We have a rental firm that hires out security kit to events, ports and car parks. They want a low robot that drives under parked vehicles and sends back a picture of the whole underside, so guards can stop walking round with mirrors. Hire crews aren't gentle. It'll be snatched up, dropped off kerbs and hosed down between hires, so allow 350 N on whatever you carry it by and 350 N straight up on any one wheel. Sealing is IP66. Plan on 200 a year.

It can't stand taller than 110 mm, and it has to fit a 600 x 450 mm case tray. Keep it under 13 kg so one person can carry it in one hand. It should do 0.7 m/s, turn on the spot between parked cars, get over a 10 mm step and manage a 5 degree ramp. One pass should cover 1.7 m of a floor pan that sits 150 mm above the road, at night too. They want four hours on a charge and control from 30 m away. The depot must be able to change a damaged wheel or its drive with hand tools and leave the other drives in place.

Aim for a build cost of 7,000 euros, with no more than 25,000 euros of tooling for the whole product. We have our own laser, press brake, lathes, mills, printers and a board line. Outside we can use moulders, forges, extruders, foundries, grinders, platers and the usual catalogue suppliers.

**Design reasoning**

**What the ground asks of the wheels**

I plan on 12 kg, which weighs 118 N. The ramp is easy: 118 x sin 5° is 10.3 N, or 0.12 N m per wheel on four 96 mm wheels. The step is the hard case. If one front wheel climbs alone, the rigid body rocks and that wheel can carry half the weight, 59 N. Its lever about a 10 mm edge is √(48² − 38²) = 29 mm, so it needs 1.73 N m for a moment.

Wheel size is settled here too. Without a push from behind, a 96 mm wheel needs a grip of 29/38 = 0.77 on the edge. A 60 mm wheel would need 1.12, so it would lean much harder on the other wheels' push. Anything much over 96 mm uses up the 110 mm height.

The belly is 22 mm above the floor. The nose reaches 163 mm ahead of the front wheels' contact, where a 5° ramp has risen 14 mm, so 8 mm stays free.

**Turning on the spot**

Front wheels steered like a car's need room to swing and still can't turn the robot on the spot. I run the two sides against each other instead, which costs scrubbing. With a grip of 0.7, a 262 mm wheelbase and a 365 mm track, each wheel needs 0.7 x 118 x (131/182.5)/4 x 0.048 = 0.71 N m.

Two motors with a belt along each side would save two gearmotors. Each would then have to give 1.4 N m through every turn, and a broken belt would lie inside the sealed body. Four equal drives win, because each comes out as one unit.

**Fitting four motors into 330 mm**

Each gearmotor is brushless, 25 W and 36 mm across. At 3,000 rpm it gives 0.08 N m. Through 19:1 at 75% that is 1.1 N m, rated at 1, with 2 N m at the current limit. The wheel turns at 158 rpm, which is 0.79 m/s.

The motors lie crosswise in opposed pairs, in line with their wheels. The end caps of a pair stay 31 mm apart, enough for the leads to rise. Motors laid lengthways would each need a right-angle gear stage. The battery lies between the two pairs.

**Keeping kerb blows out of the gearbox**

The wheel overhangs its outer bearing by 18 mm, so 350 N makes 6.3 N m. On the gearbox's own 8 mm shaft that is 125 MPa, and the gearbox bearings would take every blow. A separate 12 mm stainless axle sees 37 MPa. It runs in two 6001 bearings 12 mm apart: the outer takes 350 x 30/12 = 875 N and the inner 525 N, against a static rating of about 2.4 kN. An Oldham coupling brings the torque across and allows 0.5 mm of offset.

Motor mount and bearing housing are turned from 6061. They nest in a 40 mm bore in the body's side and share four M4 screws. O-rings seal them, and a lip seal runs on a ground sleeve. The hub is 6061 with a natural rubber tyre moulded on, so the only mould in the drive is a small one.

**A picture from 84 mm away**

The nose top is at 66 mm, so a floor pan at 150 mm is only 84 mm off. Area pictures taken that close would be hard to stitch. A colour line camera, triggered as the robot moves, builds the picture line by line. With 170° clear it covers 2 x 84 x tan 85° = 1.9 m.

The nose is 34 mm high inside and the camera body is 42 mm long, so it can't stand upright. It lies flat in a milled saddle and looks up through a right-angle fisheye lens. The lens's front edge is level with the nose panel, under a shallow glass dome.

Two lamp boards light the line through line lenses with a 160° beam. Aluminium carriers take their heat to the floor. A depth camera looks ahead and a small dome camera looks out from the deck.

**Two sand castings and a stepped seam**

A welded tray would need thick blocks for the drive seats and machining after the weld has pulled it. Pressure dies for two parts of this size would break the tooling limit. Sand-cast A356 needs only patterns and a core box, and gives thick seats and thin walls in one piece. Mills then cut the seam, bosses and seats.

Raw walls may stray by 2 mm, so the sealing faces get wide lands: the tray's rim is 11 mm. Below it the wall is cored to 6 mm, because a wall of rim width would weigh almost twice as much.

The seam is at 52 mm in the nose, which keeps the nose low. Behind it the seam climbs to 77 mm, so each drive seat lies wholly in the tray. A 2.5 mm silicone cord in a 1.9 mm deep groove is squeezed by 0.6 mm. All twelve M3 cover screws lie outside it.

Lamp windows, display window and nose panel are cut from polycarbonate sheet and sit on foam tape.

**Carrying it, and the tail**

A handle on the deck would pull on the cover and its seal. I put a folding one on the tray's right side, between the wheels. It is an 8 mm 304 rod on pins 100 mm apart. With 350 N in the middle it sees at most 350 x 100/4 / 50.3 = 174 MPa.

The metal body blocks radio, so two patch antennas sit outside on the tail. Two cast ribs stand 2 mm beyond the tail fittings and meet a kerb first.

**Power and leads**

The battery is 22.2 V and 17.5 Ah, 388 Wh, from 3.5 Ah cells, five in parallel. Lamps take 28 W, the line camera 3 W, the computer with its USB devices 19 W, the four brake relays 2 W. That leaves 20 W of a 72 W budget for drives and boards.

The front drives' supply runs along the left of the battery, the camera and serial leads along the right, and the logic supply and one CAN lead over the top. No cable crosses a moving joint, and each plug type has one job. The rear button cuts everything beyond the main switch on the power board.

**Putting it together and taking it apart**

Handle and wall fittings go on the tray first, then the four drives from outside, each after its lead. Cameras, lamps, boards, computer and battery follow from above. The cover is built separately. Two guide pins lead it down before the lens enters its ring. Wheels go on last.

To change a wheel, undo one M4 screw. To change a drive, also undo the twelve cover screws, lift the cover, unplug the motor and undo four M4 screws.

**Check against the brief**

- Height 97 of 110 mm, length 515 of 600 mm, width 390 of 450 mm: met.
- Mass: 12 kg estimated, but 13 kg isn't shown. Leads and paint add to it, and 1 mm more on the castings' floor and deck alone adds 0.8 kg. The pieces have to be summed and a wall tolerance agreed with the foundry, or the walls thinned. The first one is to be weighed.
- Speed 0.79 m/s at the motors' 24 V. At the battery's 22.2 V it is about 0.72 m/s under rated load. The ramp takes an eighth of that load, which saves 3.4 V in the windings, so even at 20 V it is about 0.77 m/s: met, but to be tested on a low battery. Turning 0.71 N m against 1 rated: met.
- Ramp 0.12 N m against 1 rated: met. Step 1.73 N m against 2 peak: met on torque, grip to be tested.
- Picture width 1.9 m against 1.7: met with the lens upright. But 0.85 m out lies at 84.4° of the 85° clear, so a way to set the lens within 0.6° has to be worked out before release. Detail is coarse at the edges, about 13 mm per pixel at 0.85 m out; the rental firm must be asked if that is enough.
- Night picture: missed at the edges. The beams reach about 1.2 m across; beyond that there is only stray light. The inner lamp on each side must sit higher and lean outward, because the nose panel's edge cuts off the outer one; the light at 0.85 m has to be tested. To get there it must leave the inner lamp 83° from upright, and the beam ends at 80°. Both lamps of a side share one flat board, so a divided board and the inner lamp's height and lean have to be worked out. The model that follows doesn't have this yet, and it holds up the release.
- Four hours: 5.4 h to empty and 388 x 0.85 / 72 = 4.6 h to the 15% reserve at which the robot backs out, with the lamps always on: met, to be tested. Four hours need 4 x 72 / 0.85 = 339 Wh. A pack of 2.8 Ah cells in the same size holds 311 Wh and would reach the reserve after 3.7 h. The 388 Wh leave 14% for a low guess and for what the change to the lamps draws. A battery aged below 87% of its capacity must be replaced.
- IP66 and 30 m of radio: to be tested.
- 350 N on a wheel: met. Even at the tyre's outer edge the axle's 10 mm end sees 350 x 19.5 / 98 = 70 MPa, against about 200 MPa yield for 303, and the outer bearing 1.24 kN of its 2.4. 350 N on the handle: met, with a slim margin to 304's 205 MPa yield. The 350 N is already three times the robot's weight, and past yield the rod bends well before it breaks.
- Drive change with hand tools: met, though the main seal is opened each time.
- Build cost and tooling: not costed. The parts at 200 a year have to be priced against 7,000 euros, and patterns, core boxes and tyre mould against 25,000. Sand castings, flat windows and four identical drives serve it.

There is no holding brake, so with the power cut the robot may roll on a ramp, into someone's ankles. Each driver board carries two relays that short its motors' windings whenever the power is off. Rolling motors feed up to about 17 V back into their rail, which could hold the relays in, so the board lets them go below 18 V. That should slow the roll to a creep: with 2.8 ohm and 0.058 N m per ampere I get about 14 mm a second, to be tested on a 5° ramp, from rest and with the power cut on the move.

Two more weak spots stay open. The tray's thick screw columns are fed through thinner walls and need risers or chills to cast sound, which the foundry must settle before it makes patterns. The handle sits behind the middle of the body, so the robot probably hangs nose down. I still have to work out the centre of mass and move the handle towards it.

design.py (build123d, millimetres) builds the pieces and their assembly, and ends with product, the parts list, where each made piece names the folder of its shop programs. Its other words: bodies: what moves as one, the first standing still; joins: how the copies of a body hold; joints: a tree, each at 0 in the pose drawn; holds_by: the pair that keeps a setting, or hand, or load; stops: copies that meet at the end of a range; rolls: how it runs on the floor; cables: drawn only; order: each copy with the way it comes from, and how far; show: about six seconds of the product at work; along: threaded on before the wire is fixed; yearly: how many are made in a year; spec: the ratings, loads, sizes and flows of such a product; drives: what moves each axis. Part 1 of 3:

FILE: design.py
"""Under-vehicle inspection robot: four driven wheels, a sealed housing of two castings, cameras and lamps in the nose."""

import math

from build123d import *


# ---- Axes. The nose points to -y; +x is the robot's left.
WIDTH, LENGTH = 390, 515
WHEEL_D, WHEEL_W = 96, 25
AXLE_Z = WHEEL_D / 2
FRONT_AXLE, WHEELBASE = -93, 262
REAR_AXLE = FRONT_AXLE + WHEELBASE
GEAR_RATIO = 19

# ---- Housing
HALF, FRONT, REAR = 165, -256, 245
NOSE_CUT, CORNER_R = 32, 6
TAIL_CUT_X, TAIL_CUT_Y = 50, 42
PLAN = [(HALF - NOSE_CUT, FRONT), (HALF, FRONT + NOSE_CUT), (HALF, REAR - TAIL_CUT_Y), (HALF - TAIL_CUT_X, REAR)]
BELLY, BELLY_R, WALL = 22, 3, 4
DRAFT = 1  # the side walls lean in toward the top
PARTING = BELLY + BELLY_R
FLOOR = BELLY + WALL
SEAM_LOW, SEAM_HIGH, RAMP_Y, RAMP_R = 52, 77, -141, 25  # the seam climbs at 45 degrees behind the nose
STOCK = 2  # a raw cast face may stray so far, and a milled one is cast so much fuller
CORD_D, CORD_INSET, GROOVE_D, GROOVE_DEPTH = 2.5, 6.5, 4, 1.9  # seal cord in the cover's rim
CORD_BAND, SEAL_LAND = 2, STOCK + 1.5  # the cord bears on a band of the tray's rim; band and groove keep a land to every raw edge
TRAY_RIM, COVER_RIM = CORD_INSET + CORD_BAND / 2 + SEAL_LAND, CORD_INSET + GROOVE_D / 2 + SEAL_LAND  # inside edges from the plan
TRAY_WALL, COLUMN, CAST_R = 6, 8, 3.5  # under its rim the tray is cored out to a thin wall, with a column round each cover screw
BAY, BAY_FLAT = 5, 6  # the cord passes so far inside each cover screw
GUARD_X, GUARD_W, GUARD_ROOT, GUARD_TOP = 102, 7, 20, 68  # two ribs on the tail meet a kerb before its fittings do
LEAD_IN = 0.4
EDGE_BREAK = 0.3  # on the milled edges that a hand meets
ON_FLOOR = (Align.CENTER, Align.CENTER, Align.MIN)

# ---- Cover
NOSE_TOP, NOSE_EDGE_R, NOSE_CEILING, NOSE_SOLID = 66, 2.5, 60, -194
DECK = [(-170, 90.3), (0, 96.3), (100, 97.3), (224, 91.7), (REAR + 2, 78.5)]  # y, z: a crown through three, then two slopes
BROW = [(0, -171, NOSE_TOP), (0, -164, 91), (HALF, -164, 91)]
FACETS = [
    [(106, -164, 91), (HALF, -162, NOSE_TOP), (147, -140, 91.5)],  # cheek
    [(164, 0, 82.5), (164, 100, 82.5), (135, 0, 97)],  # flank
    [(164, 203, 80), (114, 245, 80), (104, 228, 89)],  # tail corner
]
RECESS_Z, RECESS = 91.2, [(99, -175), (85, -21), (63, -4)]
PLINTH_Z, PLINTH = 97, [(86, -175), (50, -50)]
SHOULDER_FLOOR = [(157, 92, 86.4), (154, 198, 84.8), (123, 101, 89.2)]
SHOULDER = [(180, 86), (142, 86), (125, 103), (122, 160), (85, 262), (180, 262)]
SHOULDER_R = 150
PANEL_T, PANEL_INSET, PANEL_REAR, PANE_PLAY = 2, 6.5, -173, 0.5
TAPE_T = 0.5  # of the panel's thickness: it takes up the 0.3 by which the plastic's ends creep in the heat
PANEL_Z = NOSE_TOP - PANEL_T
WELL = [(42, -200), (42, -238), (128, -238), (148, -218), (148, -200)]
WELL_R, WELL_LEDGE, PANE_CLEAR = 3.5, 4, 0.2  # windows and lens ring stay clear of the panel's tape
PANE_Z, RING_Z = PANEL_Z - PANE_CLEAR - PANEL_T, PANEL_Z - PANEL_T
LEDGE_Z = PANE_Z - TAPE_T
LENS_Y, LENS_PORT_D, LENS_BORE_D, LENS_SEAT_D = -219, 38, 35, 42
LENS_GLASS_D, LENS_GLASS_H, LENS_GLASS_T, LENS_GLASS_SEAT, LENS_CLEAR_D = 28, 4.5, 1.2, 3, 23  # a shallow dome, which sheds drips
LENS_HEAD_D, LENS_FRONT_D, LENS_BULGE = 16, 14, 1.4  # the front element's edge is level with the panel: 170 degrees are clear, 1.9 m of a floor pan 150 above the road
BRIDGE_W = 72  # room under the bridge
RELIEF_DEPTH = 0.5  # ceiling and floor are milled where the line camera and its saddle come near: 1.5 stays free above and below
CEILING_RELIEF, CEILING_RELIEF_Y, CEILING_RELIEF_R, FLOOR_RELIEF, FLOOR_RELIEF_R = (50, 84), -199, 10.5, (40, 46), 6.5
DISPLAY_Y, DISPLAY_SIZE, DISPLAY_R, DISPLAY_TOP = 51, (64, 50), 2, 96.8
DISPLAY_T, DISPLAY_OPENING, DISPLAY_PAD, DISPLAY_PAD_Z = 3, (58, 44), (76, 58), 91  # the window goes in from outside, onto a ledge
DISPLAY_SEAT_Z = DISPLAY_TOP - DISPLAY_T - TAPE_T
DISPLAY_SCREWS = [(x, DISPLAY_Y + y) for x in (-40, 40) for y in (-21, 21)]
DISPLAY_BOSS_Z, DOME_BOSS_Z = 85.5, 84
DOME_Y, DOME_D, DOME_H = 192, 24, 5.5  # it stays 1.8 under the deck's crown, on which the robot lies for service
DOME_SEAT_Z, DOME_FLANGE, DOME_THREAD, DOME_BOSS_D = 90, 3, 16, 33  # the boss keeps a full wall round the camera's recess

# ---- Fastening. Every screw is set with medium thread locker
PITCH = {3: 0.5, 4: 0.7, 5: 0.8}
CLEAR = {3: 3.4, 4: 4.5, 5: 5.5}
SINK = {3: 6.72, 4: 8.96}  # heads of ISO 10642
M3_DEPTH = 5.8
SIDE_SCREW_X, SIDE_SCREW_YS, FRONT_SCREW, REAR_SCREW = 157, (-190, -55, 38, 131), (70, -249), (90, 234)
SCREW_WELL_D, COVER_SCREW_L, COVER_GRIP = 6.5, 30, 5
SCREW_WELL_MOUTH = SCREW_WELL_D + 2 * EDGE_BREAK
NOSE_SCREWS = [(s * x, y) for x, y in (FRONT_SCREW, (SIDE_SCREW_X, SIDE_SCREW_YS[0])) for s in (-1, 1)]
BODY_SCREWS = [(s * x, y) for x, y in (*((SIDE_SCREW_X, y) for y in SIDE_SCREW_YS[1:]), REAR_SCREW) for s in (-1, 1)]
COVER_SCREWS = [(*p, SEAM_LOW) for p in NOSE_SCREWS] + [(*p, SEAM_HIGH) for p in BODY_SCREWS]
DOWEL_D, DOWEL_L, DOWEL_IN = 4, 10, 6
DOWEL_TIGHT, DOWEL_FREE = DOWEL_D - 0.02, DOWEL_D + 0.1
GUIDE_AT, GUIDE_L, GUIDE_DEPTH, GUIDE_MOUTH, GUIDE_LAND = (150, -222), 24, 19, 6.5, 6  # two pins in the cover's nose find the tray 10 before the lens enters its ring
BOSS_Z, BOSS_D, BOSS_FOOT_R = 32, 8, 2.5

# ---- Wheel drive. z runs outward along the axle from the seat on the tray's side.
SEAT_X, SEAT_D, PAD_X = 162.5, 40, 149
PADS = [(FRONT_AXLE - 31, SIDE_SCREW_YS[1]), (SIDE_SCREW_YS[3], REAR_AXLE + 45)]
FLANGE_D, FLANGE_FLATS, FLANGE_PLAY, FLANGE_PCD, FLANGE_ANGLE, M4_DEPTH = 59, 44, 1, 50, 30, 8.2
FLANGE_R = 6.5  # the flanges' corners follow those of their milled seat
FLANGE_SCREWS = [(a * FLANGE_PCD / 2 * math.cos(math.radians(FLANGE_ANGLE)), b * FLANGE_PCD / 2 * math.sin(math.radians(FLANGE_ANGLE))) for a in (-1, 1) for b in (-1, 1)]
SLIP = 0.04  # off the shaft in every spigot fit
RING_GROOVE_W, RING_GROOVE_DEPTH, RING_CORD = 2, 1.15, 1.5
GEARBOX_D, GEARBOX_PILOT, GEARBOX_PCD, GEARBOX_L, MOTOR_L, ENCODER_L = 36, 22, 28, 34, 50, 16
GEARBOX_SCREWS = [(GEARBOX_PCD / 2 * math.cos(math.radians(a)), GEARBOX_PCD / 2 * math.sin(math.radians(a))) for a in range(45, 360, 90)]
MOTOR_SHAFT_D, MOTOR_SHAFT_L = 8, 13
MOTOR_TAIL = -GEARBOX_L - MOTOR_L - ENCODER_L
MOTOR_LEAD_D, GROMMET_AT, GROMMET_D, GROMMET_L = 4.5, -8, 8, 2  # the lead leaves the cap's end face, off the axis, so that those of an opposed pair pass each other
BEARING_ID, BEARING_OD, BEARING_W, BEARING_SPLIT = 12, 28, 8, 17.1  # 6001
JOURNAL_D, BEARING_SEAT_D = BEARING_ID + 0.005, BEARING_OD + 0.01  # k5 under the turning rings, H7 round the standing ones
OUTER_BEARING, INNER_BEARING = -2, -14
CIRCLIP_D, CIRCLIP_W, CIRCLIP_T = 29.4, 1.3, 1.2  # DIN 472, 28
SEAL_D, SEAL_W, SEAL_TOP = 24, 5, 11.5
HOUSING_FLANGE, HOUSING_NOSE, HOUSING_NOSE_D, HOUSING_LIP_D, HOUSING_END, HOUSING_GROOVE = 7, 12.5, 30, 18, -18, -4
AXLE_SHOULDER, AXLE_STEP, AXLE_TIP, COLLAR_D, AXLE_TAP = -16, 13, 25.5, 15, 8.5
SLEEVE_D, SLEEVE_BORE, SLEEVE_Z = 16, BEARING_ID + 0.03, OUTER_BEARING + BEARING_W
COUPLING_D, COUPLING_HUB, COUPLING_DISC, COUPLING_GAP, TENON_W, TENON_H, SET_SCREW_L = 20, 10, 7.6, 0.2, 5, 3.2, 5  # Oldham
AXLE_END = AXLE_SHOULDER - COUPLING_HUB
MOTOR_TIP = AXLE_END - COUPLING_DISC - 2 * COUPLING_GAP
MOUNT_END = MOTOR_TIP - MOTOR_SHAFT_L
MOUNT_FLANGE, MOUNT_BORE, MOUNT_FLOOR, MOUNT_GROOVE, SIGHT_D = 3, 34, MOUNT_END + 4, -6, 12
KEYS = {8: (2, 1.2, 8), 10: (3, 1.8, 10)}  # DIN 6885 A: width, depth of seat and length for each shaft
MOTOR_KEY, AXLE_KEY, HUB_KEY = MOTOR_TIP - COUPLING_HUB / 2, AXLE_END + COUPLING_HUB / 2, 19.5

# ---- Wheel
WHEEL_OUT = WIDTH / 2 - SEAT_X
WHEEL_IN = WHEEL_OUT - WHEEL_W
HUB_D, HUB_LIP_D, HUB_BOSS_D, DISH_DEPTH, DISH_R, TYRE_R = 74, 67, 26, 7, 8, 5
HUB_BORE, HUB_SEAT, HUB_RECESS_D, HUB_KEYWAY = 10, 13.5, 66, 6.4
HUB_POCKET_D, HUB_WEB = 62, 5
KEY, SLEEVE_L = KEYS[HUB_BORE][0], HUB_SEAT - SLEEVE_Z
HUB_GROOVE_W, HUB_GROOVE_DEPTH = 6, 2  # keys the tyre
CAP_D, CAP_T, CAP_Z, CAP_PLAY = 16, 5, 26.5, 0.2

# ---- Handle
HANDLE_X, HANDLE_Z, HANDLE_SPAN, HANDLE_DROP, HANDLE_D, HANDLE_R, HANDLE_EYE = -177, 60, 100, 33, 8, 12, 4
HANDLE_Y = FRONT_AXLE + WHEELBASE / 2
POST_YS = [HANDLE_Y - HANDLE_SPAN / 2, HANDLE_Y + HANDLE_SPAN / 2]
POST_D, POST_L, POST_R, POST_SLOT, POST_SLOT_FLOOR, PIN_D, PIN_L = 16, 20, 3, 8.5, 8.5, 3, 14
POST_PIN = -HANDLE_X - SEAT_X
OVERSWING = round(math.degrees(math.atan2(POST_PIN - POST_SLOT_FLOOR, POST_D / 2) - math.asin(HANDLE_D / 2 / math.hypot(POST_PIN - POST_SLOT_FLOOR, POST_D / 2))), 1)
HANDLE_SWING = [-OVERSWING, 180 + OVERSWING]  # until its legs meet the floor of the posts' slots
POST_SPIGOT_D, POST_SPIGOT_L, POST_TAP, POST_SEAL_D = 9, 4, 9.2, 12.6
POST_PAD_X, POST_PAD_W, POST_PAD_FACE, POST_PAD_Z = 149, 20, 150.5, 53

# ---- Fittings in the front wall, and in the rear wall
PORT_X, PORT_Z, PORT_SEAT = 28, 37.5, FRONT + 2
EMITTER_D, EMITTER_T, EMITTER_HOLE = 21, 3, 13
BEZEL_D, BEZEL_T, BEZEL_HOLE, BEZEL_BORE, BEZEL_GLASS_D, BEZEL_GLASS_T = 15, 5, 12, 9, 11, 1
PORT_SPIGOT, BEZEL_SEAT, GLUE = 5, 2.5, 0.1
PORT_CONE = math.tan(math.radians(31))  # each seat is a drill's point: the fitting's edge rests on it, and sealant fills the wedge
PORTS = [(-PORT_X, EMITTER_D + PANE_PLAY, EMITTER_D - 2 * LEAD_IN, EMITTER_HOLE), (PORT_X, BEZEL_D + PANE_PLAY, BEZEL_D, BEZEL_HOLE)]  # x, seat, resting edge, hole
GUARD_Y = PORT_SEAT - BEZEL_T + LENGTH
REAR_Z, REAR_SEAT, TAIL_PAD_L, TAIL_PAD_TOP, TAIL_PAD_STOCK = 52, REAR + 1, 164, 71, 2.5  # a pad on the tail, milled flat for the fittings' O-rings
NUT_PAD, NUT_FACE, NUT_FACE_L, NUT_FACE_Z, NUT_FACE_R = REAR - TRAY_RIM, REAR - TRAY_RIM + STOCK, 142, 39, 6  # milled inside the tail for the fittings' nuts
FITTING_RINGS = {16: (17, 1.5, 2, 1.15), 12: (13, 1, 1.3, 0.8)}  # for each thread: the O-ring's bore and cord, its groove's width and depth
FITTING_NUTS = {16: (20, 4, 16.5), 12: (15, 3, 12.2)}  # for each thread: the nut's flats and height, and the hole in the wall
BUTTON, SOCKET, VENT, ANTENNA = (27, 16, 1, 22), (0, 12, 1, 22), (-27, 12, 1.5, 20), (62, 12, 1, 34)  # x, thread, pitch, flange
ANTENNAS = [(s * ANTENNA[0], *ANTENNA[1:]) for s in (-1, 1)]
REAR_PORTS = [(x, FITTING_NUTS[d][2]) for x, d, *_ in (BUTTON, SOCKET, *ANTENNAS)]  # x, hole; the vent's hole is tapped
FITTING_L, BUTTON_L, SOCKET_L, SOCKET_H, ANTENNA_L, ANTENNA_H = 15, 27, 21, 8, 19, 8
PEG_AT, PEG_D, PEG_HOLE, PEG_DEPTH = 9.2, 2, 2.2, 2  # keeps the charge socket from turning

# ---- Inside
BOARD_T = 1.6
BOARD_TOP = BOSS_Z + BOARD_T
BOARD_EDGE, BOARD_R = 4.5, 2
DRIVER, POWER, MOTION, LAMP = (80, 78), (96, 80), (80, 60), (92, 36)
FRONT_DRIVER_AT, REAR_DRIVER_AT, POWER_AT, MOTION_AT = (85, -156), (0, 106), (95, 103), (-85, -149)
RELAY, RELAYS_AT = (12.7, 29, 15.7), [(-20, -9), (20, -9)]  # on each driver board, one beside each motor's connector
# Sockets of each board: reference, kind and place
DRIVER_SOCKETS = {"J1": ("VH2", 33, -9.5), "J2": ("MF10", -20, 14), "J3": ("MF10", 20, 14), "J4": ("PH3", -34.5, -9)}
POWER_SOCKETS = {"J1": ("XT60", 26, -31), "J2": ("VH2", -24, -31), "J3": ("VH2", -39, -20), "J4": ("XH2", -40, 24), "J5": ("XH3", -25, 33), "J6": ("PH2", -10, 33), "J7": ("XT30", 28, 32)}
MOTION_SOCKETS = {"J1": ("XH3", 24, 24), "J2": ("PH3", 33, 8), "J3": ("PH3", -7, 24), "J4": ("PH4", -22, 24), "J5": ("XH5", 30, -11), "J6": ("XH4", -7, -15), "J7": ("XH4", 19, -20), "J8": ("PH5", 8, 24)}
LAMP_SOCKETS = {"J1": ("XH4 flat", 0, 6)}
# Connectors: piece, the header's length, width and height, the height with its plug in, and what is bought.
# Each series and pole count has one pin order and one job, so a plug fits only sockets of its own circuit. PH carries signals and the button's contact; supplies take XH and larger.
CONNECTORS = {
    "XT60": ("Battery connector", 15.6, 8.2, 10, 19, "XT60 header with plug, 30 A"),
    "XT30": ("Charge connector", 10.2, 5.2, 8, 15, "XT30 header with plug, 15 A"),
    "VH2": ("Rail connector", 7.9, 8.5, 11, 16.5, "JST VH 2-pole header with plug, 10 A"),
    "MF10": ("Motor connector", 19.2, 8.8, 8.5, 17.5, "Micro-Fit 3.0 10-pole header with plug, 5 A"),
    "XH2": ("Supply connector", 7.4, 5.8, 7, 10, "JST XH 2-pole header with plug, 3 A"),
    "XH3": ("Logic connector", 9.9, 5.8, 7, 10, "JST XH 3-pole header with plug, 3 A"),
    "XH4": ("Light connector", 12.4, 5.8, 7, 10, "JST XH 4-pole header with plug, 3 A"),
    "XH5": ("Camera connector", 14.9, 5.8, 7, 10, "JST XH 5-pole header with plug, 3 A"),
    "PH2": ("Button connector", 5.9, 4.5, 6, 8, "JST PH 2-pole header with plug, 2 A"),
    "PH3": ("Bus connector", 7.9, 4.5, 6, 8, "JST PH 3-pole header with plug, 2 A"),
    "PH4": ("Signal connector", 9.9, 4.5, 6, 8, "JST PH 4-pole header with plug, 2 A"),
    "PH5": ("Gauge connector", 11.9, 4.5, 6, 8, "JST PH 5-pole header with plug, 2 A"),
    "XH4 flat": ("Lamp connector", 15, 7.6, 6, 11, "JST XH 4-pole side-entry header with plug, 3 A"),
}
POWER_PINS = {"XT60": (4.5, 7.2, 0), "XT30": (2.7, 5, 0), "VH2": (1.7, 3.96, 0.55)}  # hole, pitch and shift of the heavy headers
COMPUTER_PLATE, COMPUTER_PCB, COMPUTER_TOP = 3, (100, 64), 8.6
COMPUTER_PORTS = {"ethernet": (-18, -22, 16, 14, 21), "depth": (-35, -22, 7, 14, 15), "serial": (-44, -5, 5, 10, 8), "supply": (42, 19, 8, 6, 9),
                  "display": (34, -23, 16, 5, 8), "dome": (9, 25, 14, 7, 15), "right aerial": (-28, 5, 3, 3, 5), "left aerial": (-10, 5, 3, 3, 5)}  # x, y and size, plug in
COMPUTER, COMPUTER_AT, HEAT_PAD, HEAT_PAD_Z = (100, 82), (-94, 103), 40, 31
BATTERY, BATTERY_Y, FOAM, FOAM_SQUEEZE = (208, 98, 42), 1, (190, 66, 3), 0.9
RIB_L, RIB_T, RIB_Z, RIB_FOOT_R, CUSHION, CUSHION_Z = 80, 5.5, 44, 2, (60, 10, 3), 39
FOAM_GAP = FOAM[2] - FOAM_SQUEEZE
CLAMP_W, CLAMP_T, CLAMP_R, CLAMP_L, CLAMP_HOLE, CLAMP_WINDOW = 70, 1.5, 2, 246, 4, (70, 30)
BATTERY_Z = FLOOR + FOAM_GAP
CLAMP_SPAN, CLAMP_Z = BATTERY[0] + 2 * FOAM_GAP, BATTERY_Z + BATTERY[2] + FOAM_GAP
CLAMP_SCREWS = [(x, y) for x in (-117.5, 117.5) for y in (-22, 22)]
LAMP_X, LAMP_PITCH, LAMP_D, LAMP_H, LAMP_SCREW_PITCH, CARRIER = 90.5, 61, 25, 13.5, 24, (90, 25, 10)
LAMP_FILM_T, LAMP_PAD = 0.2, (72, 10)  # a milled pad under each carrier takes its 9 W into the floor
LAMP_HOLES = [(s * LAMP_SCREW_PITCH / 2, 0) for s in (-1, 1)]
CAMERA, CAMERA_L, CAMERA_Y, CAMERA_Z, C_MOUNT = 29, 42, -159, 44.5, 25.4
CAMERA_SCREWS = [(x, y) for x in (-9, 9) for y in (-11, 11)]
SADDLE_L, SADDLE_W, SADDLE_KEEL, SADDLE_FLOOR, SADDLE_TOP = 36, 62, 36, 3, 35
SADDLE_Z = CAMERA_Z - CAMERA / 2 - SADDLE_FLOOR
SADDLE_SCREWS, SADDLE_DOWELS, SADDLE_R = [(-25, -11), (25, 11)], [(-25, 11), (25, -11)], 3
DEPTH_Y, DEPTH_EARS, DEPTH_BODY, EAR_T, EAR_SHIFT = -240.5, 44, (72, 13, 15), 3, 3
CLIP, CLIP_WALL, LANE_X, LANE_Z, TOP_LANE_Z, MOTOR_LANE_Z = (18, 12, 9), 1.5, 133.5, 30, 78, 80
DISPLAY_PCB, DISPLAY_GLASS = (88, 50), (69, 50, 4)
DOME_L, DOME_PLUG = 22, (12, 6.5, 12)  # its socket is in the barrel's end face: USB Type-C, whose plug passes hole and nut
BEND = 3.3  # a lead's bend radius, in diameters


def mirrored(half):
    """A closed outline from its +x half."""
    return [*half, *((-x, y) for x, y in reversed(half))]


def corner_holes(size, at=(0, 0)):
    return [(at[0] + a * (size[0] / 2 - BOARD_EDGE), at[1] + b * (size[1] / 2 - BOARD_EDGE)) for a in (-1, 1) for b in (-1, 1)]


BOARD_SCREWS = [p for size, at in ((DRIVER, FRONT_DRIVER_AT), (DRIVER, REAR_DRIVER_AT), (POWER, POWER_AT), (MOTION, MOTION_AT)) for p in corner_holes(size, at)]
GUIDES, LAMPS = mirrored([GUIDE_AT]), mirrored([(-LAMP_X, LENS_Y)])
COMPUTER_SCREWS = corner_holes(COMPUTER, COMPUTER_AT)
BATTERY_SCREWS = [(x, BATTERY_Y + y) for x, y in CLAMP_SCREWS]
LAMP_SCREWS = [(s * LAMP_X + t * LAMP_SCREW_PITCH / 2, LENS_Y) for s in (-1, 1) for t in (-1, 1)]
CAMERA_BOSSES = [(x, CAMERA_Y + y) for x, y in SADDLE_SCREWS]
CAMERA_DOWELS = [(x, CAMERA_Y + y) for x, y in SADDLE_DOWELS]
DEPTH_SCREWS = [(s * DEPTH_EARS, DEPTH_Y + EAR_SHIFT) for s in (-1, 1)]
BOSS_SCREWS = BOARD_SCREWS + COMPUTER_SCREWS + BATTERY_SCREWS + CAMERA_BOSSES + DEPTH_SCREWS
BOSSES, FLOOR_SCREWS = BOSS_SCREWS + CAMERA_DOWELS, BOSS_SCREWS + LAMP_SCREWS


def side_seat(side, y, z):
    """On a side wall: z outward, y up."""
    return Plane((side * SEAT_X, y, z), x_dir=(0, side, 0), z_dir=(side, 0, 0))


def front_seat(x):
    return Plane((x, PORT_SEAT, PORT_Z), x_dir=(1, 0, 0), z_dir=(0, -1, 0))


def rear_seat(x):
    return Plane((x, REAR_SEAT, REAR_Z), x_dir=(-1, 0, 0), z_dir=(0, 1, 0))


def looking_down(x, y, z):
    return Plane((x, y, z), x_dir=(1, 0, 0), z_dir=(0, 0, -1))


WHEELS = {"front left": (1, FRONT_AXLE), "front right": (-1, FRONT_AXLE), "rear left": (1, REAR_AXLE), "rear right": (-1, REAR_AXLE)}
DRIVE_SEATS = [side_seat(side, y, AXLE_Z) for side, y in WHEELS.values()]
POST_SEATS = [side_seat(-1, y, HANDLE_Z) for y in POST_YS]


# ---- Sketches and cutters that several pieces share

def rounded(points, radius, grow=0):
    with BuildSketch() as s:
        Polygon(*points, align=None)
        if grow:
            offset(amount=grow, kind=Kind.INTERSECTION)
        if radius:
            fillet(s.vertices(), radius)
    return s.sketch


def turned(profile):
    """A solid about z from its (radius, z) outline."""
    with BuildPart() as p:
        with BuildSketch(Plane.XZ):
            Polygon(*profile, align=None)
        revolve(axis=Axis.Z)
    return p.part


def stepped(*steps):
    """A shank or a bore about z from (diameter, from, to) steps."""
    return turned([(0, steps[0][1]), *(q for d, a, b in steps for q in ((d / 2, a), (d / 2, b))), (0, steps[-1][2])])


def drilled_depth(d, depth):
    return depth + 1.5 * PITCH[d] + 0.1


def tapped(d, depth):
    """A blind metric hole below z = 0: the thread, and the tap drill beyond it."""
    return stepped((d, 0, -depth), (d - PITCH[d], -depth, -drilled_depth(d, depth)))


def dowel_hole(d, depth):
    """Reamed to depth below z = 0, with the drilled end under it."""
    return stepped((d, 0, -depth), (DOWEL_D - 0.2, -depth, -depth - 0.6))


def seam_line(rise=0):
    """The seam seen from the side as (y, z): start, the four ends of its two bends, end; rise shifts it square to itself."""
    run, lean = RAMP_R * math.tan(math.radians(22.5)), math.sqrt(0.5)
    top = RAMP_Y + SEAM_HIGH - SEAM_LOW
    return [(FRONT - 10, SEAM_LOW + rise), (RAMP_Y - run, SEAM_LOW + rise), (RAMP_Y + (run - rise) * lean, SEAM_LOW + (run + rise) * lean),
            (top - (run + rise) * lean, SEAM_HIGH - (run - rise) * lean), (top + run, SEAM_HIGH + rise), (GUARD_Y + 10, SEAM_HIGH + rise)]


def below_seam(rise=0):
    a, b, c, d, e, f = seam_line(rise)
    with BuildPart() as p:
        with BuildSketch(Plane.YZ):
            with BuildLine():
                RadiusArc(b, c, -(RAMP_R - rise))
                Line(c, d)
                RadiusArc(d, e, RAMP_R + rise)
                Polyline(e, f, (f[0], 0), (a[0], 0), a, b)
            make_face()
        extrude(amount=HALF + 10, both=True)
    return p.part


def bayed_plan(inset=CORD_INSET, reach=BAY):
    """The +x half of a way along the walls, front to rear: the seal's, or the inside of the tray. A bay leaves each cover screw outside it."""
    def bay(at, wall, floor):
        run = BAY_FLAT / 2 + abs(wall - floor)
        return [(at - run, wall), (at - BAY_FLAT / 2, floor), (at + BAY_FLAT / 2, floor), (at + run, wall)]

    corners = [(v.X, v.Y) for v in rounded(mirrored(PLAN), 0, -inset).vertices().sort_by(Axis.Y) if v.X > 0]
    return [*bay(FRONT_SCREW[0], FRONT + inset, FRONT_SCREW[1] + reach), *corners[:2],
            *((x, y) for at in SIDE_SCREW_YS for y, x in bay(at, HALF - inset, SIDE_SCREW_X - reach)),
            *corners[2:], *bay(REAR_SCREW[0], REAR - inset, REAR_SCREW[1] - reach)[::-1]]


def cord_runs():
    """The seal's two level runs, round the nose and round the tail, each from the left ramp to the right one."""
    _, (foot, _), _, _, (crest, _), _ = seam_line()
    plan, x = bayed_plan(), HALF - CORD_INSET
    return mirrored([(x, foot), *(p for p in plan[::-1] if p[1] < foot)]), mirrored([(x, crest), *(p for p in plan if p[1] > crest)])


def inside_rim(rim):
    return rounded(mirrored(bayed_plan()), 0, CORD_INSET - rim)


def along_seam(d, rise):
    """A round section of diameter d led all round the seam, its centre raised by rise."""
    _, b, c, e, f, _ = seam_line(rise)
    x = HALF - CORD_INSET
    with BuildPart() as p:
        with BuildLine() as path:
            for run, z in zip(cord_runs(), (b[1], f[1])):
                FilletPolyline(*((u, v, z) for u, v in run), radius=CORNER_R)
            for s in (-x, x):
                TangentArc((s, *b), (s, *c), tangent=(0, 1, 0))
                Line((s, *c), (s, *e))
                TangentArc((s, *f), (s, *e), tangent=(0, -1, 0))
        with BuildSketch(Plane((x, *b), x_dir=(0, 0, -1), z_dir=(0, 1, 0))):
            Circle(d / 2)
        sweep(path=path.wire())
    return p.part


def housing_block():
    """What the side walls of tray and cover enclose."""
    with BuildPart() as p:
        extrude(Pos(0, 0, PARTING) * rounded(mirrored(PLAN), CORNER_R), PLINTH_Z + 5 - PARTING, taper=DRAFT)
    return p.part


def boss(d, height):
    """A drafted boss with a rounded foot, standing on z = 0."""
    foot = d / 2 + height * math.tan(math.radians(3 * DRAFT))
    with BuildPart() as p:
        with BuildSketch(Plane.XZ):
            with BuildLine():
                Polyline((foot + BOSS_FOOT_R, 0), (foot + BOSS_FOOT_R, -1), (0, -1), (0, height), (d / 2, height), (foot, BOSS_FOOT_R))
                RadiusArc((foot, BOSS_FOOT_R), (foot + BOSS_FOOT_R, 0), -BOSS_FOOT_R)
            make_face()
        revolve(axis=Axis.Z)
    return p.part


def mouths(part, seats):
    """The edges where pockets break through the skin; each seat lies on a pocket's floor and looks outward."""
    def surrounds(wire, seat):
        box = seat.to_local_coords(wire).bounding_box()
        return box.min.X < 0 < box.max.X and box.min.Y < 0 < box.max.Y

    holes = ShapeList(wire for face in part.faces() for wire in face.inner_wires())
    return [edge for seat in seats for edge in holes.filter_by(lambda wire: surrounds(wire, seat)).sort_by(Axis(seat.origin, seat.z_dir))[-1].edges()]


def flange_outline(grow=0):
    with BuildSketch() as s:
        Circle(FLANGE_D / 2 + grow)
        Rectangle(2 * FLANGE_D, FLANGE_FLATS + 2 * grow, mode=Mode.INTERSECT)
        fillet(s.vertices(), FLANGE_R + grow)
    return s.sketch


# ---- Tray

def tray_pocket(outline):
    """A drafted hollow with round corners, from above the rim down to the floor."""
    top = Plane.XY.offset(SEAM_HIGH + WALL)
    with BuildPart() as p:
        extrude(top * outline, FLOOR - SEAM_HIGH - WALL, dir=(0, 0, 1))
        draft(p.faces().filter_by(Plane.XY, reverse=True), top, -DRAFT)
        fillet(p.edges().filter_by(lambda e: abs(e.tangent_at().Z) > 0.9), CAST_R)
    return p.part


def inside_flange():
    """What the rim leaves free: it reaches inward over the thin wall, on a cove, and carries the seal."""
    with BuildPart() as p:
        add(tray_pocket(rounded(mirrored(PLAN), 0, -TRAY_WALL)))
        add(below_seam(-WALL), mode=Mode.INTERSECT)
        fillet(p.edges().filter_by(lambda e: min(v.Z for v in e.vertices()) > BOSS_Z), BOSS_FOOT_R)
        add(tray_pocket(inside_rim(TRAY_RIM)))
    return p.part


def tray_room():
    with BuildSketch() as walls:
        add(rounded(mirrored(bayed_plan(TRAY_WALL, COLUMN)), 0))
        with Locations((0, NUT_PAD + 10)):
            Rectangle(2 * REAR_SCREW[0], 20, mode=Mode.SUBTRACT)
        for side in (-1, 1):
            with Locations((side * (GUIDE_AT[0] - GUIDE_LAND + 15), GUIDE_AT[1] + GUIDE_LAND - 15)):
                Rectangle(30, 30, mode=Mode.SUBTRACT)
            for y0, y1 in PADS:
                with Locations((side * (PAD_X + 10), (y0 + y1) / 2)):
                    Rectangle(20, y1 - y0, mode=Mode.SUBTRACT)
        with Locations(*((-POST_PAD_X - 10, y) for y in POST_YS)):
            Rectangle(20, POST_PAD_W, mode=Mode.SUBTRACT)
    with BuildPart() as p:
        add(tray_pocket(walls.sketch))
        fillet(p.faces().sort_by(Axis.Z)[0].edges(), BOSS_FOOT_R)
        add(inside_flange(), mode=Mode.INTERSECT)
    return p.part


def floor_relief(grow=0):
    with BuildSketch() as s:
        with Locations((0, CAMERA_Y)):
            RectangleRounded(*(side + 2 * grow for side in FLOOR_RELIEF), FLOOR_RELIEF_R + grow)
    return s.sketch


def tail_guard():
    """An upright rib, drafted from the parting."""
    root = REAR - 2
    with BuildPart() as p:
        with BuildSketch(Plane.XY.offset(PARTING)) as plan:
            Polygon(*mirrored([(GUARD_ROOT / 2, root - 1), (GUARD_ROOT / 2, root), (GUARD_W / 2, GUARD_Y)]), align=None)
            fillet(plan.vertices().group_by(Axis.Y)[-1], BELLY_R)
        extrude(amount=GUARD_TOP - PARTING, taper=DRAFT)
    return p.part


def tray_block(stock=0):
    """The tray's outside, with stock on the rim."""
    with BuildPart() as p:
        add(housing_block())
        with GridLocations(2 * GUARD_X, 0, 2, 1):
            add(tail_guard())
        with BuildSketch(Plane.XY.offset(PARTING)):
            Polygon(*mirrored([(TAIL_PAD_L / 2 - out, REAR_SEAT + out) for out in (-WALL, TAIL_PAD_STOCK)]), align=None)  # the pad's ends slope, so milling leaves them blunt
        extrude(amount=TAIL_PAD_TOP - PARTING, taper=DRAFT)
        tail = p.faces().filter_by(lambda f: f.normal_at().Y > 0.99).sort_by(SortBy.AREA)[-1]
        fillet(tail.edges().filter_by(lambda e: PARTING + 1 < e.center().Z < SEAM_HIGH and abs(e.center().X) < GUARD_X + GUARD_ROOT / 2), RIB_FOOT_R)
        extrude(Pos(0, 0, PARTING) * rounded(mirrored(PLAN), CORNER_R), -BELLY_R)
        fillet(p.faces().sort_by(Axis.Z)[0].edges(), BELLY_R - 0.1)
        add(below_seam(stock), mode=Mode.INTERSECT)
    return p.part


def tray_casting(stock=0):
    """The tray before it is machined, with stock on the rim, the bosses and the pads."""
    with BuildPart() as p:
        add(tray_block(stock))
        add(tray_room(), mode=Mode.SUBTRACT)
        with Locations(*((x, y, FLOOR) for x, y in BOSSES)):
            add(boss(BOSS_D, BOSS_Z + stock - FLOOR))
        for places, size, top in (([COMPUTER_AT], (HEAT_PAD + 2, HEAT_PAD + 2), HEAT_PAD_Z), (LAMPS, LAMP_PAD, BOSS_Z)):
            with BuildSketch(Plane.XY.offset(FLOOR)):
                with Locations(*places):
                    RectangleRounded(*size, CAST_R)
            extrude(amount=top + stock - FLOOR, taper=3 * DRAFT)
            fillet(p.edges(Select.LAST).filter_by_position(Axis.Z, FLOOR, FLOOR + 0.1), RIB_FOOT_R)
        with BuildSketch(Plane.XY.offset(FLOOR)):
            with Locations((0, BATTERY_Y)), GridLocations(0, BATTERY[1] + RIB_T + 2 * FOAM_GAP - 0.8, 1, 2):
                SlotOverall(RIB_L, RIB_T)
        extrude(amount=RIB_Z - FLOOR, taper=2 * DRAFT)
        fillet(p.edges(Select.LAST).filter_by_position(Axis.Z, FLOOR, FLOOR + 0.1), RIB_FOOT_R)
    return p.part


def make_tray():
    with BuildPart() as p:
        add(tray_casting())
        extrude(Pos(0, 0, FLOOR - RELIEF_DEPTH) * floor_relief(), WALL, mode=Mode.SUBTRACT)
        with Locations(*((x, y, BOSS_Z) for x, y in FLOOR_SCREWS)):
            add(tapped(3, M3_DEPTH), mode=Mode.SUBTRACT)
        with Locations(*((x, y, BOSS_Z) for x, y in CAMERA_DOWELS)):
            add(dowel_hole(DOWEL_TIGHT, DOWEL_IN), mode=Mode.SUBTRACT)
        with Locations(*((x, y, SEAM_LOW) for x, y in GUIDES)):
            add(dowel_hole(DOWEL_FREE, GUIDE_DEPTH), mode=Mode.SUBTRACT)
            add(turned([(0, 0), (GUIDE_MOUTH / 2, 0), (0, -GUIDE_MOUTH / 2)]), mode=Mode.SUBTRACT)
        head = COVER_GRIP - COVER_SCREW_L
        with Locations(*COVER_SCREWS):
            add(stepped((CLEAR[3], 0, head), (SCREW_WELL_D, head, -SEAM_HIGH)), mode=Mode.SUBTRACT)
        with Locations(*((x, y, BELLY) for x, y, _ in COVER_SCREWS)):
            add(turned([(0, 0), (SCREW_WELL_MOUTH / 2, 0), (0, SCREW_WELL_MOUTH / 2)]), mode=Mode.SUBTRACT)
        for seat in DRIVE_SEATS:
            extrude(seat * flange_outline(FLANGE_PLAY / 2), 3, mode=Mode.SUBTRACT)
        with Locations(*DRIVE_SEATS):
            add(turned([(0, 0), (SEAT_D / 2 + 1, 0), (SEAT_D / 2, -1), (SEAT_D / 2, -20), (0, -20)]), mode=Mode.SUBTRACT)
            with Locations(*FLANGE_SCREWS):
                add(tapped(4, M4_DEPTH), mode=Mode.SUBTRACT)
        with Locations(*POST_SEATS):
            add(stepped((POST_D + 0.4, 3, 0), (POST_SEAL_D, 0, -RING_GROOVE_DEPTH), (POST_SPIGOT_D, -RING_GROOVE_DEPTH, -POST_SPIGOT_L - 0.3), (CLEAR[5], -POST_SPIGOT_L - 0.3, POST_PAD_X - SEAT_X)), mode=Mode.SUBTRACT)
        with Locations(*((-POST_PAD_FACE, y, POST_PAD_Z) for y in POST_YS)):
            Box(6, POST_PAD_W + 6, SEAM_HIGH, align=(Align.MIN, Align.CENTER, Align.MIN), mode=Mode.SUBTRACT)
        with BuildSketch(Plane.XY.offset(NUT_FACE_Z)):
            with Locations((0, NUT_FACE - NUT_FACE_R)):
                SlotCenterToCenter(NUT_FACE_L, 2 * NUT_FACE_R)
        extrude(amount=SEAM_HIGH, mode=Mode.SUBTRACT)
        with Locations(rear_seat(0)):
            Box(TAIL_PAD_L + 2, SEAM_HIGH, TAIL_PAD_STOCK + 1, align=ON_FLOOR, mode=Mode.SUBTRACT)
        for x, hole in [*REAR_PORTS, VENT[:2]]:
            with Locations(rear_seat(x)):
                add(stepped((hole, 0, -FITTING_L)), mode=Mode.SUBTRACT)
        for x, seat, edge, hole in PORTS:
            with Locations(front_seat(x)):
                add(turned([(0, 3), (seat / 2, 3), *((d / 2, (d - edge) / 2 * PORT_CONE) for d in (seat, hole)), (hole / 2, -8), (0, -8)]), mode=Mode.SUBTRACT)
        with Locations(rear_seat(SOCKET[0])), Locations((0, PEG_AT)):
            add(stepped((PEG_HOLE, 0, -PEG_DEPTH)), mode=Mode.SUBTRACT)
        chamfer(mouths(p.part, DRIVE_SEATS), EDGE_BREAK)
        with BuildSketch(Plane.YZ):  # upper and lower edge of the tail's pad
            with Locations((REAR_SEAT, PARTING), (REAR_SEAT, TAIL_PAD_TOP)):
                RegularPolygon(EDGE_BREAK, 4)
        extrude(amount=TAIL_PAD_L / 2 + 1, both=True, mode=Mode.SUBTRACT)
    return p.part


# ---- Cover

def facet(a, b, c):
    """The plane through three points, looking up and outward."""
    normal = (Vector(b) - Vector(a)).cross(Vector(c) - Vector(a))
    return Plane(a, z_dir=normal if normal.Z > 0 else -normal)


def sloped(face, height, spread):
    """A pad on a flat outline, whose sides stand at 45 degrees: spread 1 widens it, -1 narrows it."""
    with BuildPart() as p:
        loft([face(0), Pos(0, 0, height) * face(spread * height)], ruled=True)
    return p.part


def cover_skin(inset=0):
    """The faceted top as a solid; with an inset, the face that lies so far under it."""
    slip = inset * math.tan(math.radians(22.5))
    deck = [(y, z - inset) for y, z in DECK]
    floor = facet(*SHOULDER_FLOOR)
    floor = Plane(floor.origin, x_dir=floor.z_dir.cross(Vector(0, -1, 0)), z_dir=floor.z_dir)

    def shoulder(grow):
        with BuildSketch() as s:
            add(rounded([(x - floor.origin.X, y - floor.origin.Y) for x, y in SHOULDER], 0, grow + slip))
            fillet(s.vertices().sort_by_distance((SHOULDER[3][0] - floor.origin.X, SHOULDER[3][1] - floor.origin.Y))[0], SHOULDER_R + grow)
        return s.sketch

    with BuildPart() as p:
        with BuildSketch(Plane.YZ):
            with BuildLine():
                ThreePointArc(*deck[:3])
                Polyline(*deck[2:], (deck[-1][0], FLOOR), (FRONT, FLOOR), (FRONT, deck[0][1]), deck[0])
            make_face()
        extrude(amount=HALF + 5, both=True)
        with Locations((0, 0, RECESS_Z - inset)):
            add(sloped(lambda grow: rounded(mirrored(RECESS), 0, grow + slip), 10, 1), mode=Mode.SUBTRACT)
        with Locations((0, 0, RECESS_Z - inset - 2)):
            add(sloped(lambda grow: rounded(mirrored(PLINTH), 0, grow + 2 - slip), PLINTH_Z - RECESS_Z + 2, -1))
        scoop = floor.offset(-inset) * sloped(shoulder, 14, 1)
        add([scoop, scoop.mirror(Plane.YZ)], mode=Mode.SUBTRACT)
        for points in [BROW, *FACETS, *([(-x, y, z) for x, y, z in f] for f in FACETS)]:
            split(bisect_by=facet(*points).offset(-inset), keep=Keep.BOTTOM)
    return p.part


def cover_room():
    with BuildPart() as p:
        with BuildSketch(Plane.XY.offset(SEAM_LOW - WALL)):
            add(inside_rim(COVER_RIM))
            Polygon(*mirrored([(BRIDGE_W / 2, FRONT), (BRIDGE_W / 2, NOSE_SOLID), (HALF, NOSE_SOLID), (HALF, REAR)]), align=None, mode=Mode.INTERSECT)
        extrude(amount=PLINTH_Z - SEAM_LOW + WALL, taper=DRAFT)
        fillet(p.edges().filter_by(lambda e: abs(e.tangent_at().Z) > 0.9), CAST_R)
        nose = p.part.split(Plane.XY.offset(NOSE_CEILING), Keep.BOTTOM)
        nose = nose.fillet(BOSS_FOOT_R, nose.faces().sort_by(Axis.Z)[-1].edges())
        add(cover_skin(WALL), mode=Mode.INTERSECT)
        add(nose)
    return p.part


def well_outline(side, grow=0):
    return rounded([(side * x, y) for x, y in WELL[::side]], WELL_R + max(grow, 0), grow)


def panel_outline(grow=0):
    with BuildSketch() as s:
        add(rounded(mirrored(PLAN), 0, grow - PANEL_INSET))
        split(bisect_by=Plane.XZ.offset(-PANEL_REAR - grow), keep=Keep.TOP)
        fillet(s.vertices(), WELL_R + grow)
    return s.sketch


def ceiling_relief(grow=0):
    """From under the lens ring's seat back over the line camera."""
    with BuildSketch() as s:
        with Locations((0, CEILING_RELIEF_Y)):
            RectangleRounded(*(side + 2 * grow for side in CEILING_RELIEF), CEILING_RELIEF_R + grow)
    return s.sketch


def cover_block(stock=0):
    """The cover's outside, with the lamp wells through its nose."""
    with BuildPart() as p:
        add(housing_block())
        split(bisect_by=Plane.XY.offset(NOSE_TOP), keep=Keep.BOTTOM)
        fillet(p.faces().sort_by(Axis.Z)[-1].edges(), NOSE_EDGE_R)
        add(cover_skin() & housing_block())
        for side in (-1, 1):
            extrude(Pos(0, 0, NOSE_TOP) * well_outline(side, -stock), SEAM_LOW - WALL - NOSE_TOP, taper=DRAFT if stock else 0, mode=Mode.SUBTRACT)
    return p.part


def cover_bosses(stock=0):
    with BuildPart() as p:
        for d, top, face, places in ((BOSS_D, DISPLAY_TOP - 2, DISPLAY_BOSS_Z, DISPLAY_SCREWS), (DOME_BOSS_D, DOME_SEAT_Z + 1, DOME_BOSS_Z, [(0, DOME_Y)])):
            with BuildSketch(Plane.XY.offset(top)):
                with Locations(*places):
                    Circle(d / 2 + 0.3)
            extrude(amount=face - stock - top, taper=3 * DRAFT)
        with BuildSketch(Plane.XY.offset(DISPLAY_PAD_Z + WALL)):
            with Locations((0, DISPLAY_Y)):
                RectangleRounded(*DISPLAY_PAD, CAST_R)
        extrude(amount=-WALL, taper=3 * DRAFT)
    return p.part


def make_cover():
    with BuildPart() as p:
        add(cover_block())
        add(below_seam(), mode=Mode.SUBTRACT)
        add(cover_room(), mode=Mode.SUBTRACT)
        add(cover_bosses())
        extrude(Pos(0, 0, NOSE_CEILING + RELIEF_DEPTH) * ceiling_relief(), -WALL, mode=Mode.SUBTRACT)
        add(along_seam(GROOVE_D, GROOVE_DEPTH - GROOVE_D / 2), mode=Mode.SUBTRACT)
        with Locations(*(looking_down(*at) for at in COVER_SCREWS), *(looking_down(x, y, DISPLAY_BOSS_Z) for x, y in DISPLAY_SCREWS)):
            add(tapped(3, M3_DEPTH), mode=Mode.SUBTRACT)
        with Locations(*(looking_down(x, y, SEAM_LOW) for x, y in GUIDES)):
            add(dowel_hole(DOWEL_TIGHT, DOWEL_IN), mode=Mode.SUBTRACT)
        extrude(Pos(0, 0, PANEL_Z) * panel_outline(), PANEL_T, mode=Mode.SUBTRACT)
        for side in (-1, 1):
            extrude(Pos(0, 0, LEDGE_Z) * well_outline(side, WELL_LEDGE), PANEL_Z - LEDGE_Z, mode=Mode.SUBTRACT)
        with Locations((0, LENS_Y)):
            add(stepped((LENS_SEAT_D, PANEL_Z, RING_Z), (LENS_BORE_D, RING_Z, SEAM_LOW)), mode=Mode.SUBTRACT)
        for size, depth in ((DISPLAY_SIZE, 2 * WALL), (DISPLAY_OPENING, -WALL)):
            with BuildSketch(Plane.XY.offset(DISPLAY_SEAT_Z)):
                with Locations((0, DISPLAY_Y)):
                    RectangleRounded(*size, DISPLAY_R)
            extrude(amount=depth, mode=Mode.SUBTRACT)
        with Locations((0, DOME_Y)):
            add(stepped((DOME_D + 1, PLINTH_Z, DOME_SEAT_Z), (DOME_THREAD + 0.2, DOME_SEAT_Z, SEAM_HIGH)), mode=Mode.SUBTRACT)
        chamfer(mouths(p.part, [Plane((0, y, z)) for y, z in ((LENS_Y, PANEL_Z), (DISPLAY_Y, DISPLAY_SEAT_Z), (DOME_Y, DOME_SEAT_Z))]), EDGE_BREAK)
    return p.part


# ---- Wheel drive

def groove_points(d, z):
    """An O-ring groove in a spigot of diameter d, from z upward."""
    r = d / 2 + SLIP / 2 - RING_GROOVE_DEPTH
    return [(d / 2, z), (r, z), (r, z + RING_GROOVE_W), (d / 2, z + RING_GROOVE_W)]


def make_motor_mount():
    """A cup in the tray's wall: the gearmotor is screwed to its floor, the bearing housing closes it."""
    d, c = SEAT_D - SLIP, 2 * LEAD_IN
    with BuildPart() as p:
        add(turned([(GEARBOX_PILOT / 2, MOUNT_END), (d / 2 - c, MOUNT_END), (d / 2, MOUNT_END + c), *groove_points(d, MOUNT_GROOVE), (d / 2, 0), (FLANGE_D / 2, 0), (FLANGE_D / 2, MOUNT_FLANGE),
                    (MOUNT_BORE / 2 + c, MOUNT_FLANGE), (MOUNT_BORE / 2, MOUNT_FLANGE - c), (MOUNT_BORE / 2, MOUNT_FLOOR), (GEARBOX_PILOT / 2, MOUNT_FLOOR)]))
        extrude(flange_outline(), -2 * MOUNT_END, both=True, mode=Mode.INTERSECT)
        with Locations(*FLANGE_SCREWS):
            Hole(CLEAR[4] / 2)
        with Locations(*GEARBOX_SCREWS):
            Hole(CLEAR[3] / 2)
        with Locations(Plane((0, 0, AXLE_END), z_dir=(0, 1, 0))):  # shows the coupling's tenon as it finds its slot
            add(stepped((SIGHT_D, 0, SEAT_D)), mode=Mode.SUBTRACT)
    return p.part


def make_bearing_housing():
    d, c, seat = MOUNT_BORE - SLIP, 2 * LEAD_IN, OUTER_BEARING + BEARING_W
    with BuildPart() as p:
        add(turned([(BEARING_SEAT_D / 2 + LEAD_IN, HOUSING_END), (d / 2 - c, HOUSING_END), (d / 2, HOUSING_END + c), *groove_points(d, HOUSING_GROOVE), (d / 2, MOUNT_FLANGE), (FLANGE_D / 2, MOUNT_FLANGE),
                    (FLANGE_D / 2, HOUSING_FLANGE), (HOUSING_NOSE_D / 2, HOUSING_FLANGE), (HOUSING_NOSE_D / 2, HOUSING_NOSE - LEAD_IN), (HOUSING_NOSE_D / 2 - LEAD_IN, HOUSING_NOSE),
                    (HOUSING_LIP_D / 2, HOUSING_NOSE), (HOUSING_LIP_D / 2, SEAL_TOP), (SEAL_D / 2, SEAL_TOP), (SEAL_D / 2, seat + LEAD_IN), (SEAL_D / 2 + LEAD_IN, seat), (BEARING_SEAT_D / 2, seat),
                    (BEARING_SEAT_D / 2, INNER_BEARING), (CIRCLIP_D / 2, INNER_BEARING), (CIRCLIP_D / 2, INNER_BEARING - CIRCLIP_W), (BEARING_SEAT_D / 2, INNER_BEARING - CIRCLIP_W), (BEARING_SEAT_D / 2, HOUSING_END + LEAD_IN)]))
        extrude(flange_outline(), -2 * MOUNT_END, both=True, mode=Mode.INTERSECT)
        with Locations(*FLANGE_SCREWS):
            Hole(CLEAR[4] / 2)
    return p.part


def key_seat(z, d):
    """Where a key stands in a shaft of diameter d, looking along +y."""
    return Plane((0, d / 2 - KEYS[d][1], z), x_dir=(0, 0, 1), z_dir=(0, 1, 0))

def key_outline(d):
    width, _, length = KEYS[d]
    with BuildSketch() as s:
        SlotOverall(length, width)
    return s.sketch


def make_axle():
    r, tip, end, c, collar = JOURNAL_D / 2, (HUB_BORE - SLIP / 2) / 2, (MOTOR_SHAFT_D - SLIP / 2) / 2, LEAD_IN, INNER_BEARING + BEARING_W
    with BuildPart() as p:
        add(turned([(0, AXLE_END), (end - c, AXLE_END), (end, AXLE_END + c), (end, AXLE_SHOULDER), (r - c, AXLE_SHOULDER), (r, AXLE_SHOULDER + c), (r, collar), (COLLAR_D / 2, collar), (COLLAR_D / 2, OUTER_BEARING),
                    (r, OUTER_BEARING), (r, AXLE_STEP - c), (r - c, AXLE_STEP), (tip, AXLE_STEP), (tip, AXLE_TIP - c), (tip - c, AXLE_TIP), (0, AXLE_TIP)]))
        with Locations((0, 0, AXLE_TIP)):
            add(tapped(4, AXLE_TAP), mode=Mode.SUBTRACT)
        for z, d in ((HUB_KEY, HUB_BORE), (AXLE_KEY, MOTOR_SHAFT_D)):
            extrude(key_seat(z, d) * key_outline(d), d, mode=Mode.SUBTRACT)
    return p.part


def make_coupling_hub():
    """z = 0 is its back; the tenon and the set screw lie along x, the keyway toward +y."""
    width, depth, _ = KEYS[MOTOR_SHAFT_D]
    with BuildPart() as p:
        with BuildSketch(Plane.YZ) as side:
            Polygon(*mirrored([(COUPLING_D, 0), (COUPLING_D, COUPLING_HUB), (TENON_W / 2, COUPLING_HUB), (TENON_W / 2, COUPLING_HUB + TENON_H)]), align=None)
            chamfer(side.vertices().group_by(Axis.Y)[-1], 2 * LEAD_IN)
        extrude(amount=COUPLING_D, both=True)
        Cylinder(COUPLING_D / 2, COUPLING_D, align=ON_FLOOR, mode=Mode.INTERSECT)
        Hole(MOTOR_SHAFT_D / 2)
        Box(width, MOTOR_SHAFT_D / 2 - depth + width + 0.2, COUPLING_D, align=(Align.CENTER, Align.MIN, Align.MIN), mode=Mode.SUBTRACT)
        with Locations(Plane((0, 0, COUPLING_HUB / 2), z_dir=(1, 0, 0))):
            add(stepped((4, 0, COUPLING_D)), mode=Mode.SUBTRACT)
    return p.part


def make_coupling_disc():
    """Its two crossed slots let gearbox and axle run 0.5 off centre."""
    with BuildPart() as p:
        Cylinder(COUPLING_D / 2, COUPLING_DISC, align=ON_FLOOR)
        Box(TENON_W, COUPLING_D, TENON_H, align=ON_FLOOR, mode=Mode.SUBTRACT)
        with Locations((0, 0, COUPLING_DISC - TENON_H)):
            Box(COUPLING_D, TENON_W, TENON_H, align=ON_FLOOR, mode=Mode.SUBTRACT)
    return p.part


def make_gearmotor():
    """Planetary gearbox, brushless motor and encoder cap with the lead's grommet; the face is at z = 0."""
    motor = -GEARBOX_L - MOTOR_L
    with BuildPart() as p:
        add(stepped((GEARBOX_PILOT - SLIP, 2, 0), (GEARBOX_D, 0, -7), (GEARBOX_D - 1, -7, -8), (GEARBOX_D, -8, 1 - GEARBOX_L), (GEARBOX_D - 3, 1 - GEARBOX_L, -GEARBOX_L - 2), (GEARBOX_D, -GEARBOX_L - 2, motor), (GEARBOX_D - 2, motor, MOTOR_TAIL)))
        fillet(p.faces().sort_by(Axis.Z)[0].edges(), 2)
        with Locations((GROMMET_AT, 0, MOTOR_TAIL)):
            add(stepped((GROMMET_D, 0, -GROMMET_L)))
        add(stepped((MOTOR_SHAFT_D + 0.05, 2, -12)), mode=Mode.SUBTRACT)
        with Locations(*GEARBOX_SCREWS):
            Hole(1.5, 6)
    return p.part


def make_gearmotor_shaft():
    with BuildPart() as p:
        add(stepped((MOTOR_SHAFT_D - SLIP / 2, MOTOR_SHAFT_L, -12)))
        chamfer(p.faces().sort_by(Axis.Z)[-1].edges(), LEAD_IN)
        extrude(key_seat(MOTOR_KEY - MOUNT_END, MOTOR_SHAFT_D) * key_outline(MOTOR_SHAFT_D), MOTOR_SHAFT_D, mode=Mode.SUBTRACT)
    return p.part


def parallel_key(shaft_d):
    with BuildPart() as p:
        extrude(key_outline(shaft_d), KEYS[shaft_d][0])
    return p.part


def ring(bore, d, height):
    with BuildPart() as p:
        with BuildSketch():
            Circle(d / 2)
            Circle(bore / 2, mode=Mode.SUBTRACT)
        extrude(amount=height)
    return p.part


def make_axle_sleeve():
    """The hub's shoulder and the seal's track. It goes on after the bearing, sealed to the axle with retaining compound; the hub screw presses it with 40 MPa."""
    r, bore, c = SLEEVE_D / 2, SLEEVE_BORE / 2, LEAD_IN
    return turned([(bore + c, 0), (r, 0), (r, SLEEVE_L - 2 * c), (r - c, SLEEVE_L), (bore, SLEEVE_L), (bore, c)])


def make_bearing_inner():
    return ring(BEARING_ID, BEARING_SPLIT, BEARING_W)


def make_bearing_outer():
    with BuildPart() as p:
        add(ring(BEARING_SPLIT + 0.04, BEARING_OD, BEARING_W))
        chamfer(p.edges().filter_by(GeomType.CIRCLE).group_by(SortBy.RADIUS)[-1], 0.3)
    return p.part


def make_shaft_seal():
    """Its back is at z = 0 and its lip looks outward, toward the water; the rubber case is oversize as sold."""
    r, lip = SEAL_D / 2 + 0.1, SLEEVE_D / 2
    return turned([(r, SEAL_W), (r, 0), (lip + 1, 0), (lip - 0.2, SEAL_W - 1.5), (lip + 0.6, SEAL_W - 0.5), (lip + 1.6, SEAL_W - 0.5), (lip + 2, 1.2), (r - 1.2, 1.2), (r - 1.2, SEAL_W)])


def make_circlip():
    with BuildPart() as p:
        with BuildSketch():
            Circle(CIRCLIP_D / 2)
            Circle(CIRCLIP_D / 2 - 2.5, mode=Mode.SUBTRACT)
            with PolarLocations(CIRCLIP_D / 2 - 3.2, 2, -22, 88):
                Circle(2.2)
                Circle(1, mode=Mode.SUBTRACT)
            Rectangle(CIRCLIP_D, 5, align=(Align.MIN, Align.CENTER), mode=Mode.SUBTRACT)
        extrude(amount=CIRCLIP_T)
    return p.part


# ---- Wheel

def hub_rim():
    mid, r = WHEEL_IN + WHEEL_W / 2, HUB_D / 2
    return [(r, WHEEL_IN), (r, mid - HUB_GROOVE_W / 2), (r - HUB_GROOVE_DEPTH, mid - HUB_GROOVE_W / 2), (r - HUB_GROOVE_DEPTH, mid + HUB_GROOVE_W / 2), (r, mid + HUB_GROOVE_W / 2), (r, WHEEL_OUT)]


def dish_radii():
    """The two centres of the dish's round flanks."""
    reach = math.sqrt(DISH_R**2 - (DISH_R - DISH_DEPTH) ** 2)
    return HUB_BOSS_D / 2 + reach, HUB_LIP_D / 2 - reach


def make_hub():
    seat, (inner, outer) = (CAP_D + CAP_PLAY) / 2, dish_radii()
    with BuildPart() as p:
        with BuildSketch(Plane.XZ):
            Polygon(*hub_rim(), (seat, WHEEL_OUT), (seat, CAP_Z), (HUB_BORE / 2, CAP_Z), (HUB_BORE / 2, HUB_SEAT + LEAD_IN), (HUB_BORE / 2 + LEAD_IN, HUB_SEAT), (HUB_RECESS_D / 2, HUB_SEAT), (HUB_RECESS_D / 2, WHEEL_IN), align=None)
            with Locations(((inner + outer) / 2, WHEEL_OUT - DISH_DEPTH + DISH_R)):
                SlotCenterToCenter(outer - inner, 2 * DISH_R, mode=Mode.SUBTRACT)
        revolve(axis=Axis.Z)
        add(ring(HUB_BOSS_D, HUB_POCKET_D, WHEEL_OUT - DISH_DEPTH - HUB_WEB), mode=Mode.SUBTRACT)
        with BuildSketch():
            Rectangle(KEY, HUB_KEYWAY, align=(Align.CENTER, Align.MIN))
        extrude(amount=WHEEL_OUT, mode=Mode.SUBTRACT)
    return p.part


def make_tyre():
    with BuildPart() as p:
        with BuildSketch(Plane.XZ) as s:
            Polygon((WHEEL_D / 2, WHEEL_IN), (WHEEL_D / 2, WHEEL_OUT), *hub_rim()[::-1], align=None)
            fillet(s.vertices().group_by(Axis.X)[-1], TYRE_R)
        revolve(axis=Axis.Z)
    return p.part


def make_hub_cap():
    """Holds the hub against the axle's sleeve; countersunk for ISO 10642 M4."""
    with BuildPart() as p:
        add(ring(CLEAR[4], CAP_D, CAP_T))
        chamfer(p.edges().filter_by(GeomType.CIRCLE).group_by(SortBy.RADIUS)[-1], LEAD_IN)
        with Locations((0, 0, CAP_T)):
            CounterSinkHole(CLEAR[4] / 2, SINK[4] / 2, counter_sink_angle=90)
    return p.part


# ---- Handle

def make_handle():
    """Hangs along -z from its two pin holes, which lie on the y axis."""
    y = HANDLE_SPAN / 2
    with BuildPart() as p:
        with BuildLine() as way:
            FilletPolyline((0, -y, HANDLE_EYE), (0, -y, -HANDLE_DROP), (0, y, -HANDLE_DROP), (0, y, HANDLE_EYE), radius=HANDLE_R)
        with BuildSketch(Plane((0, -y, HANDLE_EYE))):
            Circle(HANDLE_D / 2)
        sweep(path=way.wire())
        with Locations(Plane.XZ):
            Cylinder((PIN_D + 0.2) / 2, 2 * HANDLE_SPAN, mode=Mode.SUBTRACT)
    return p.part
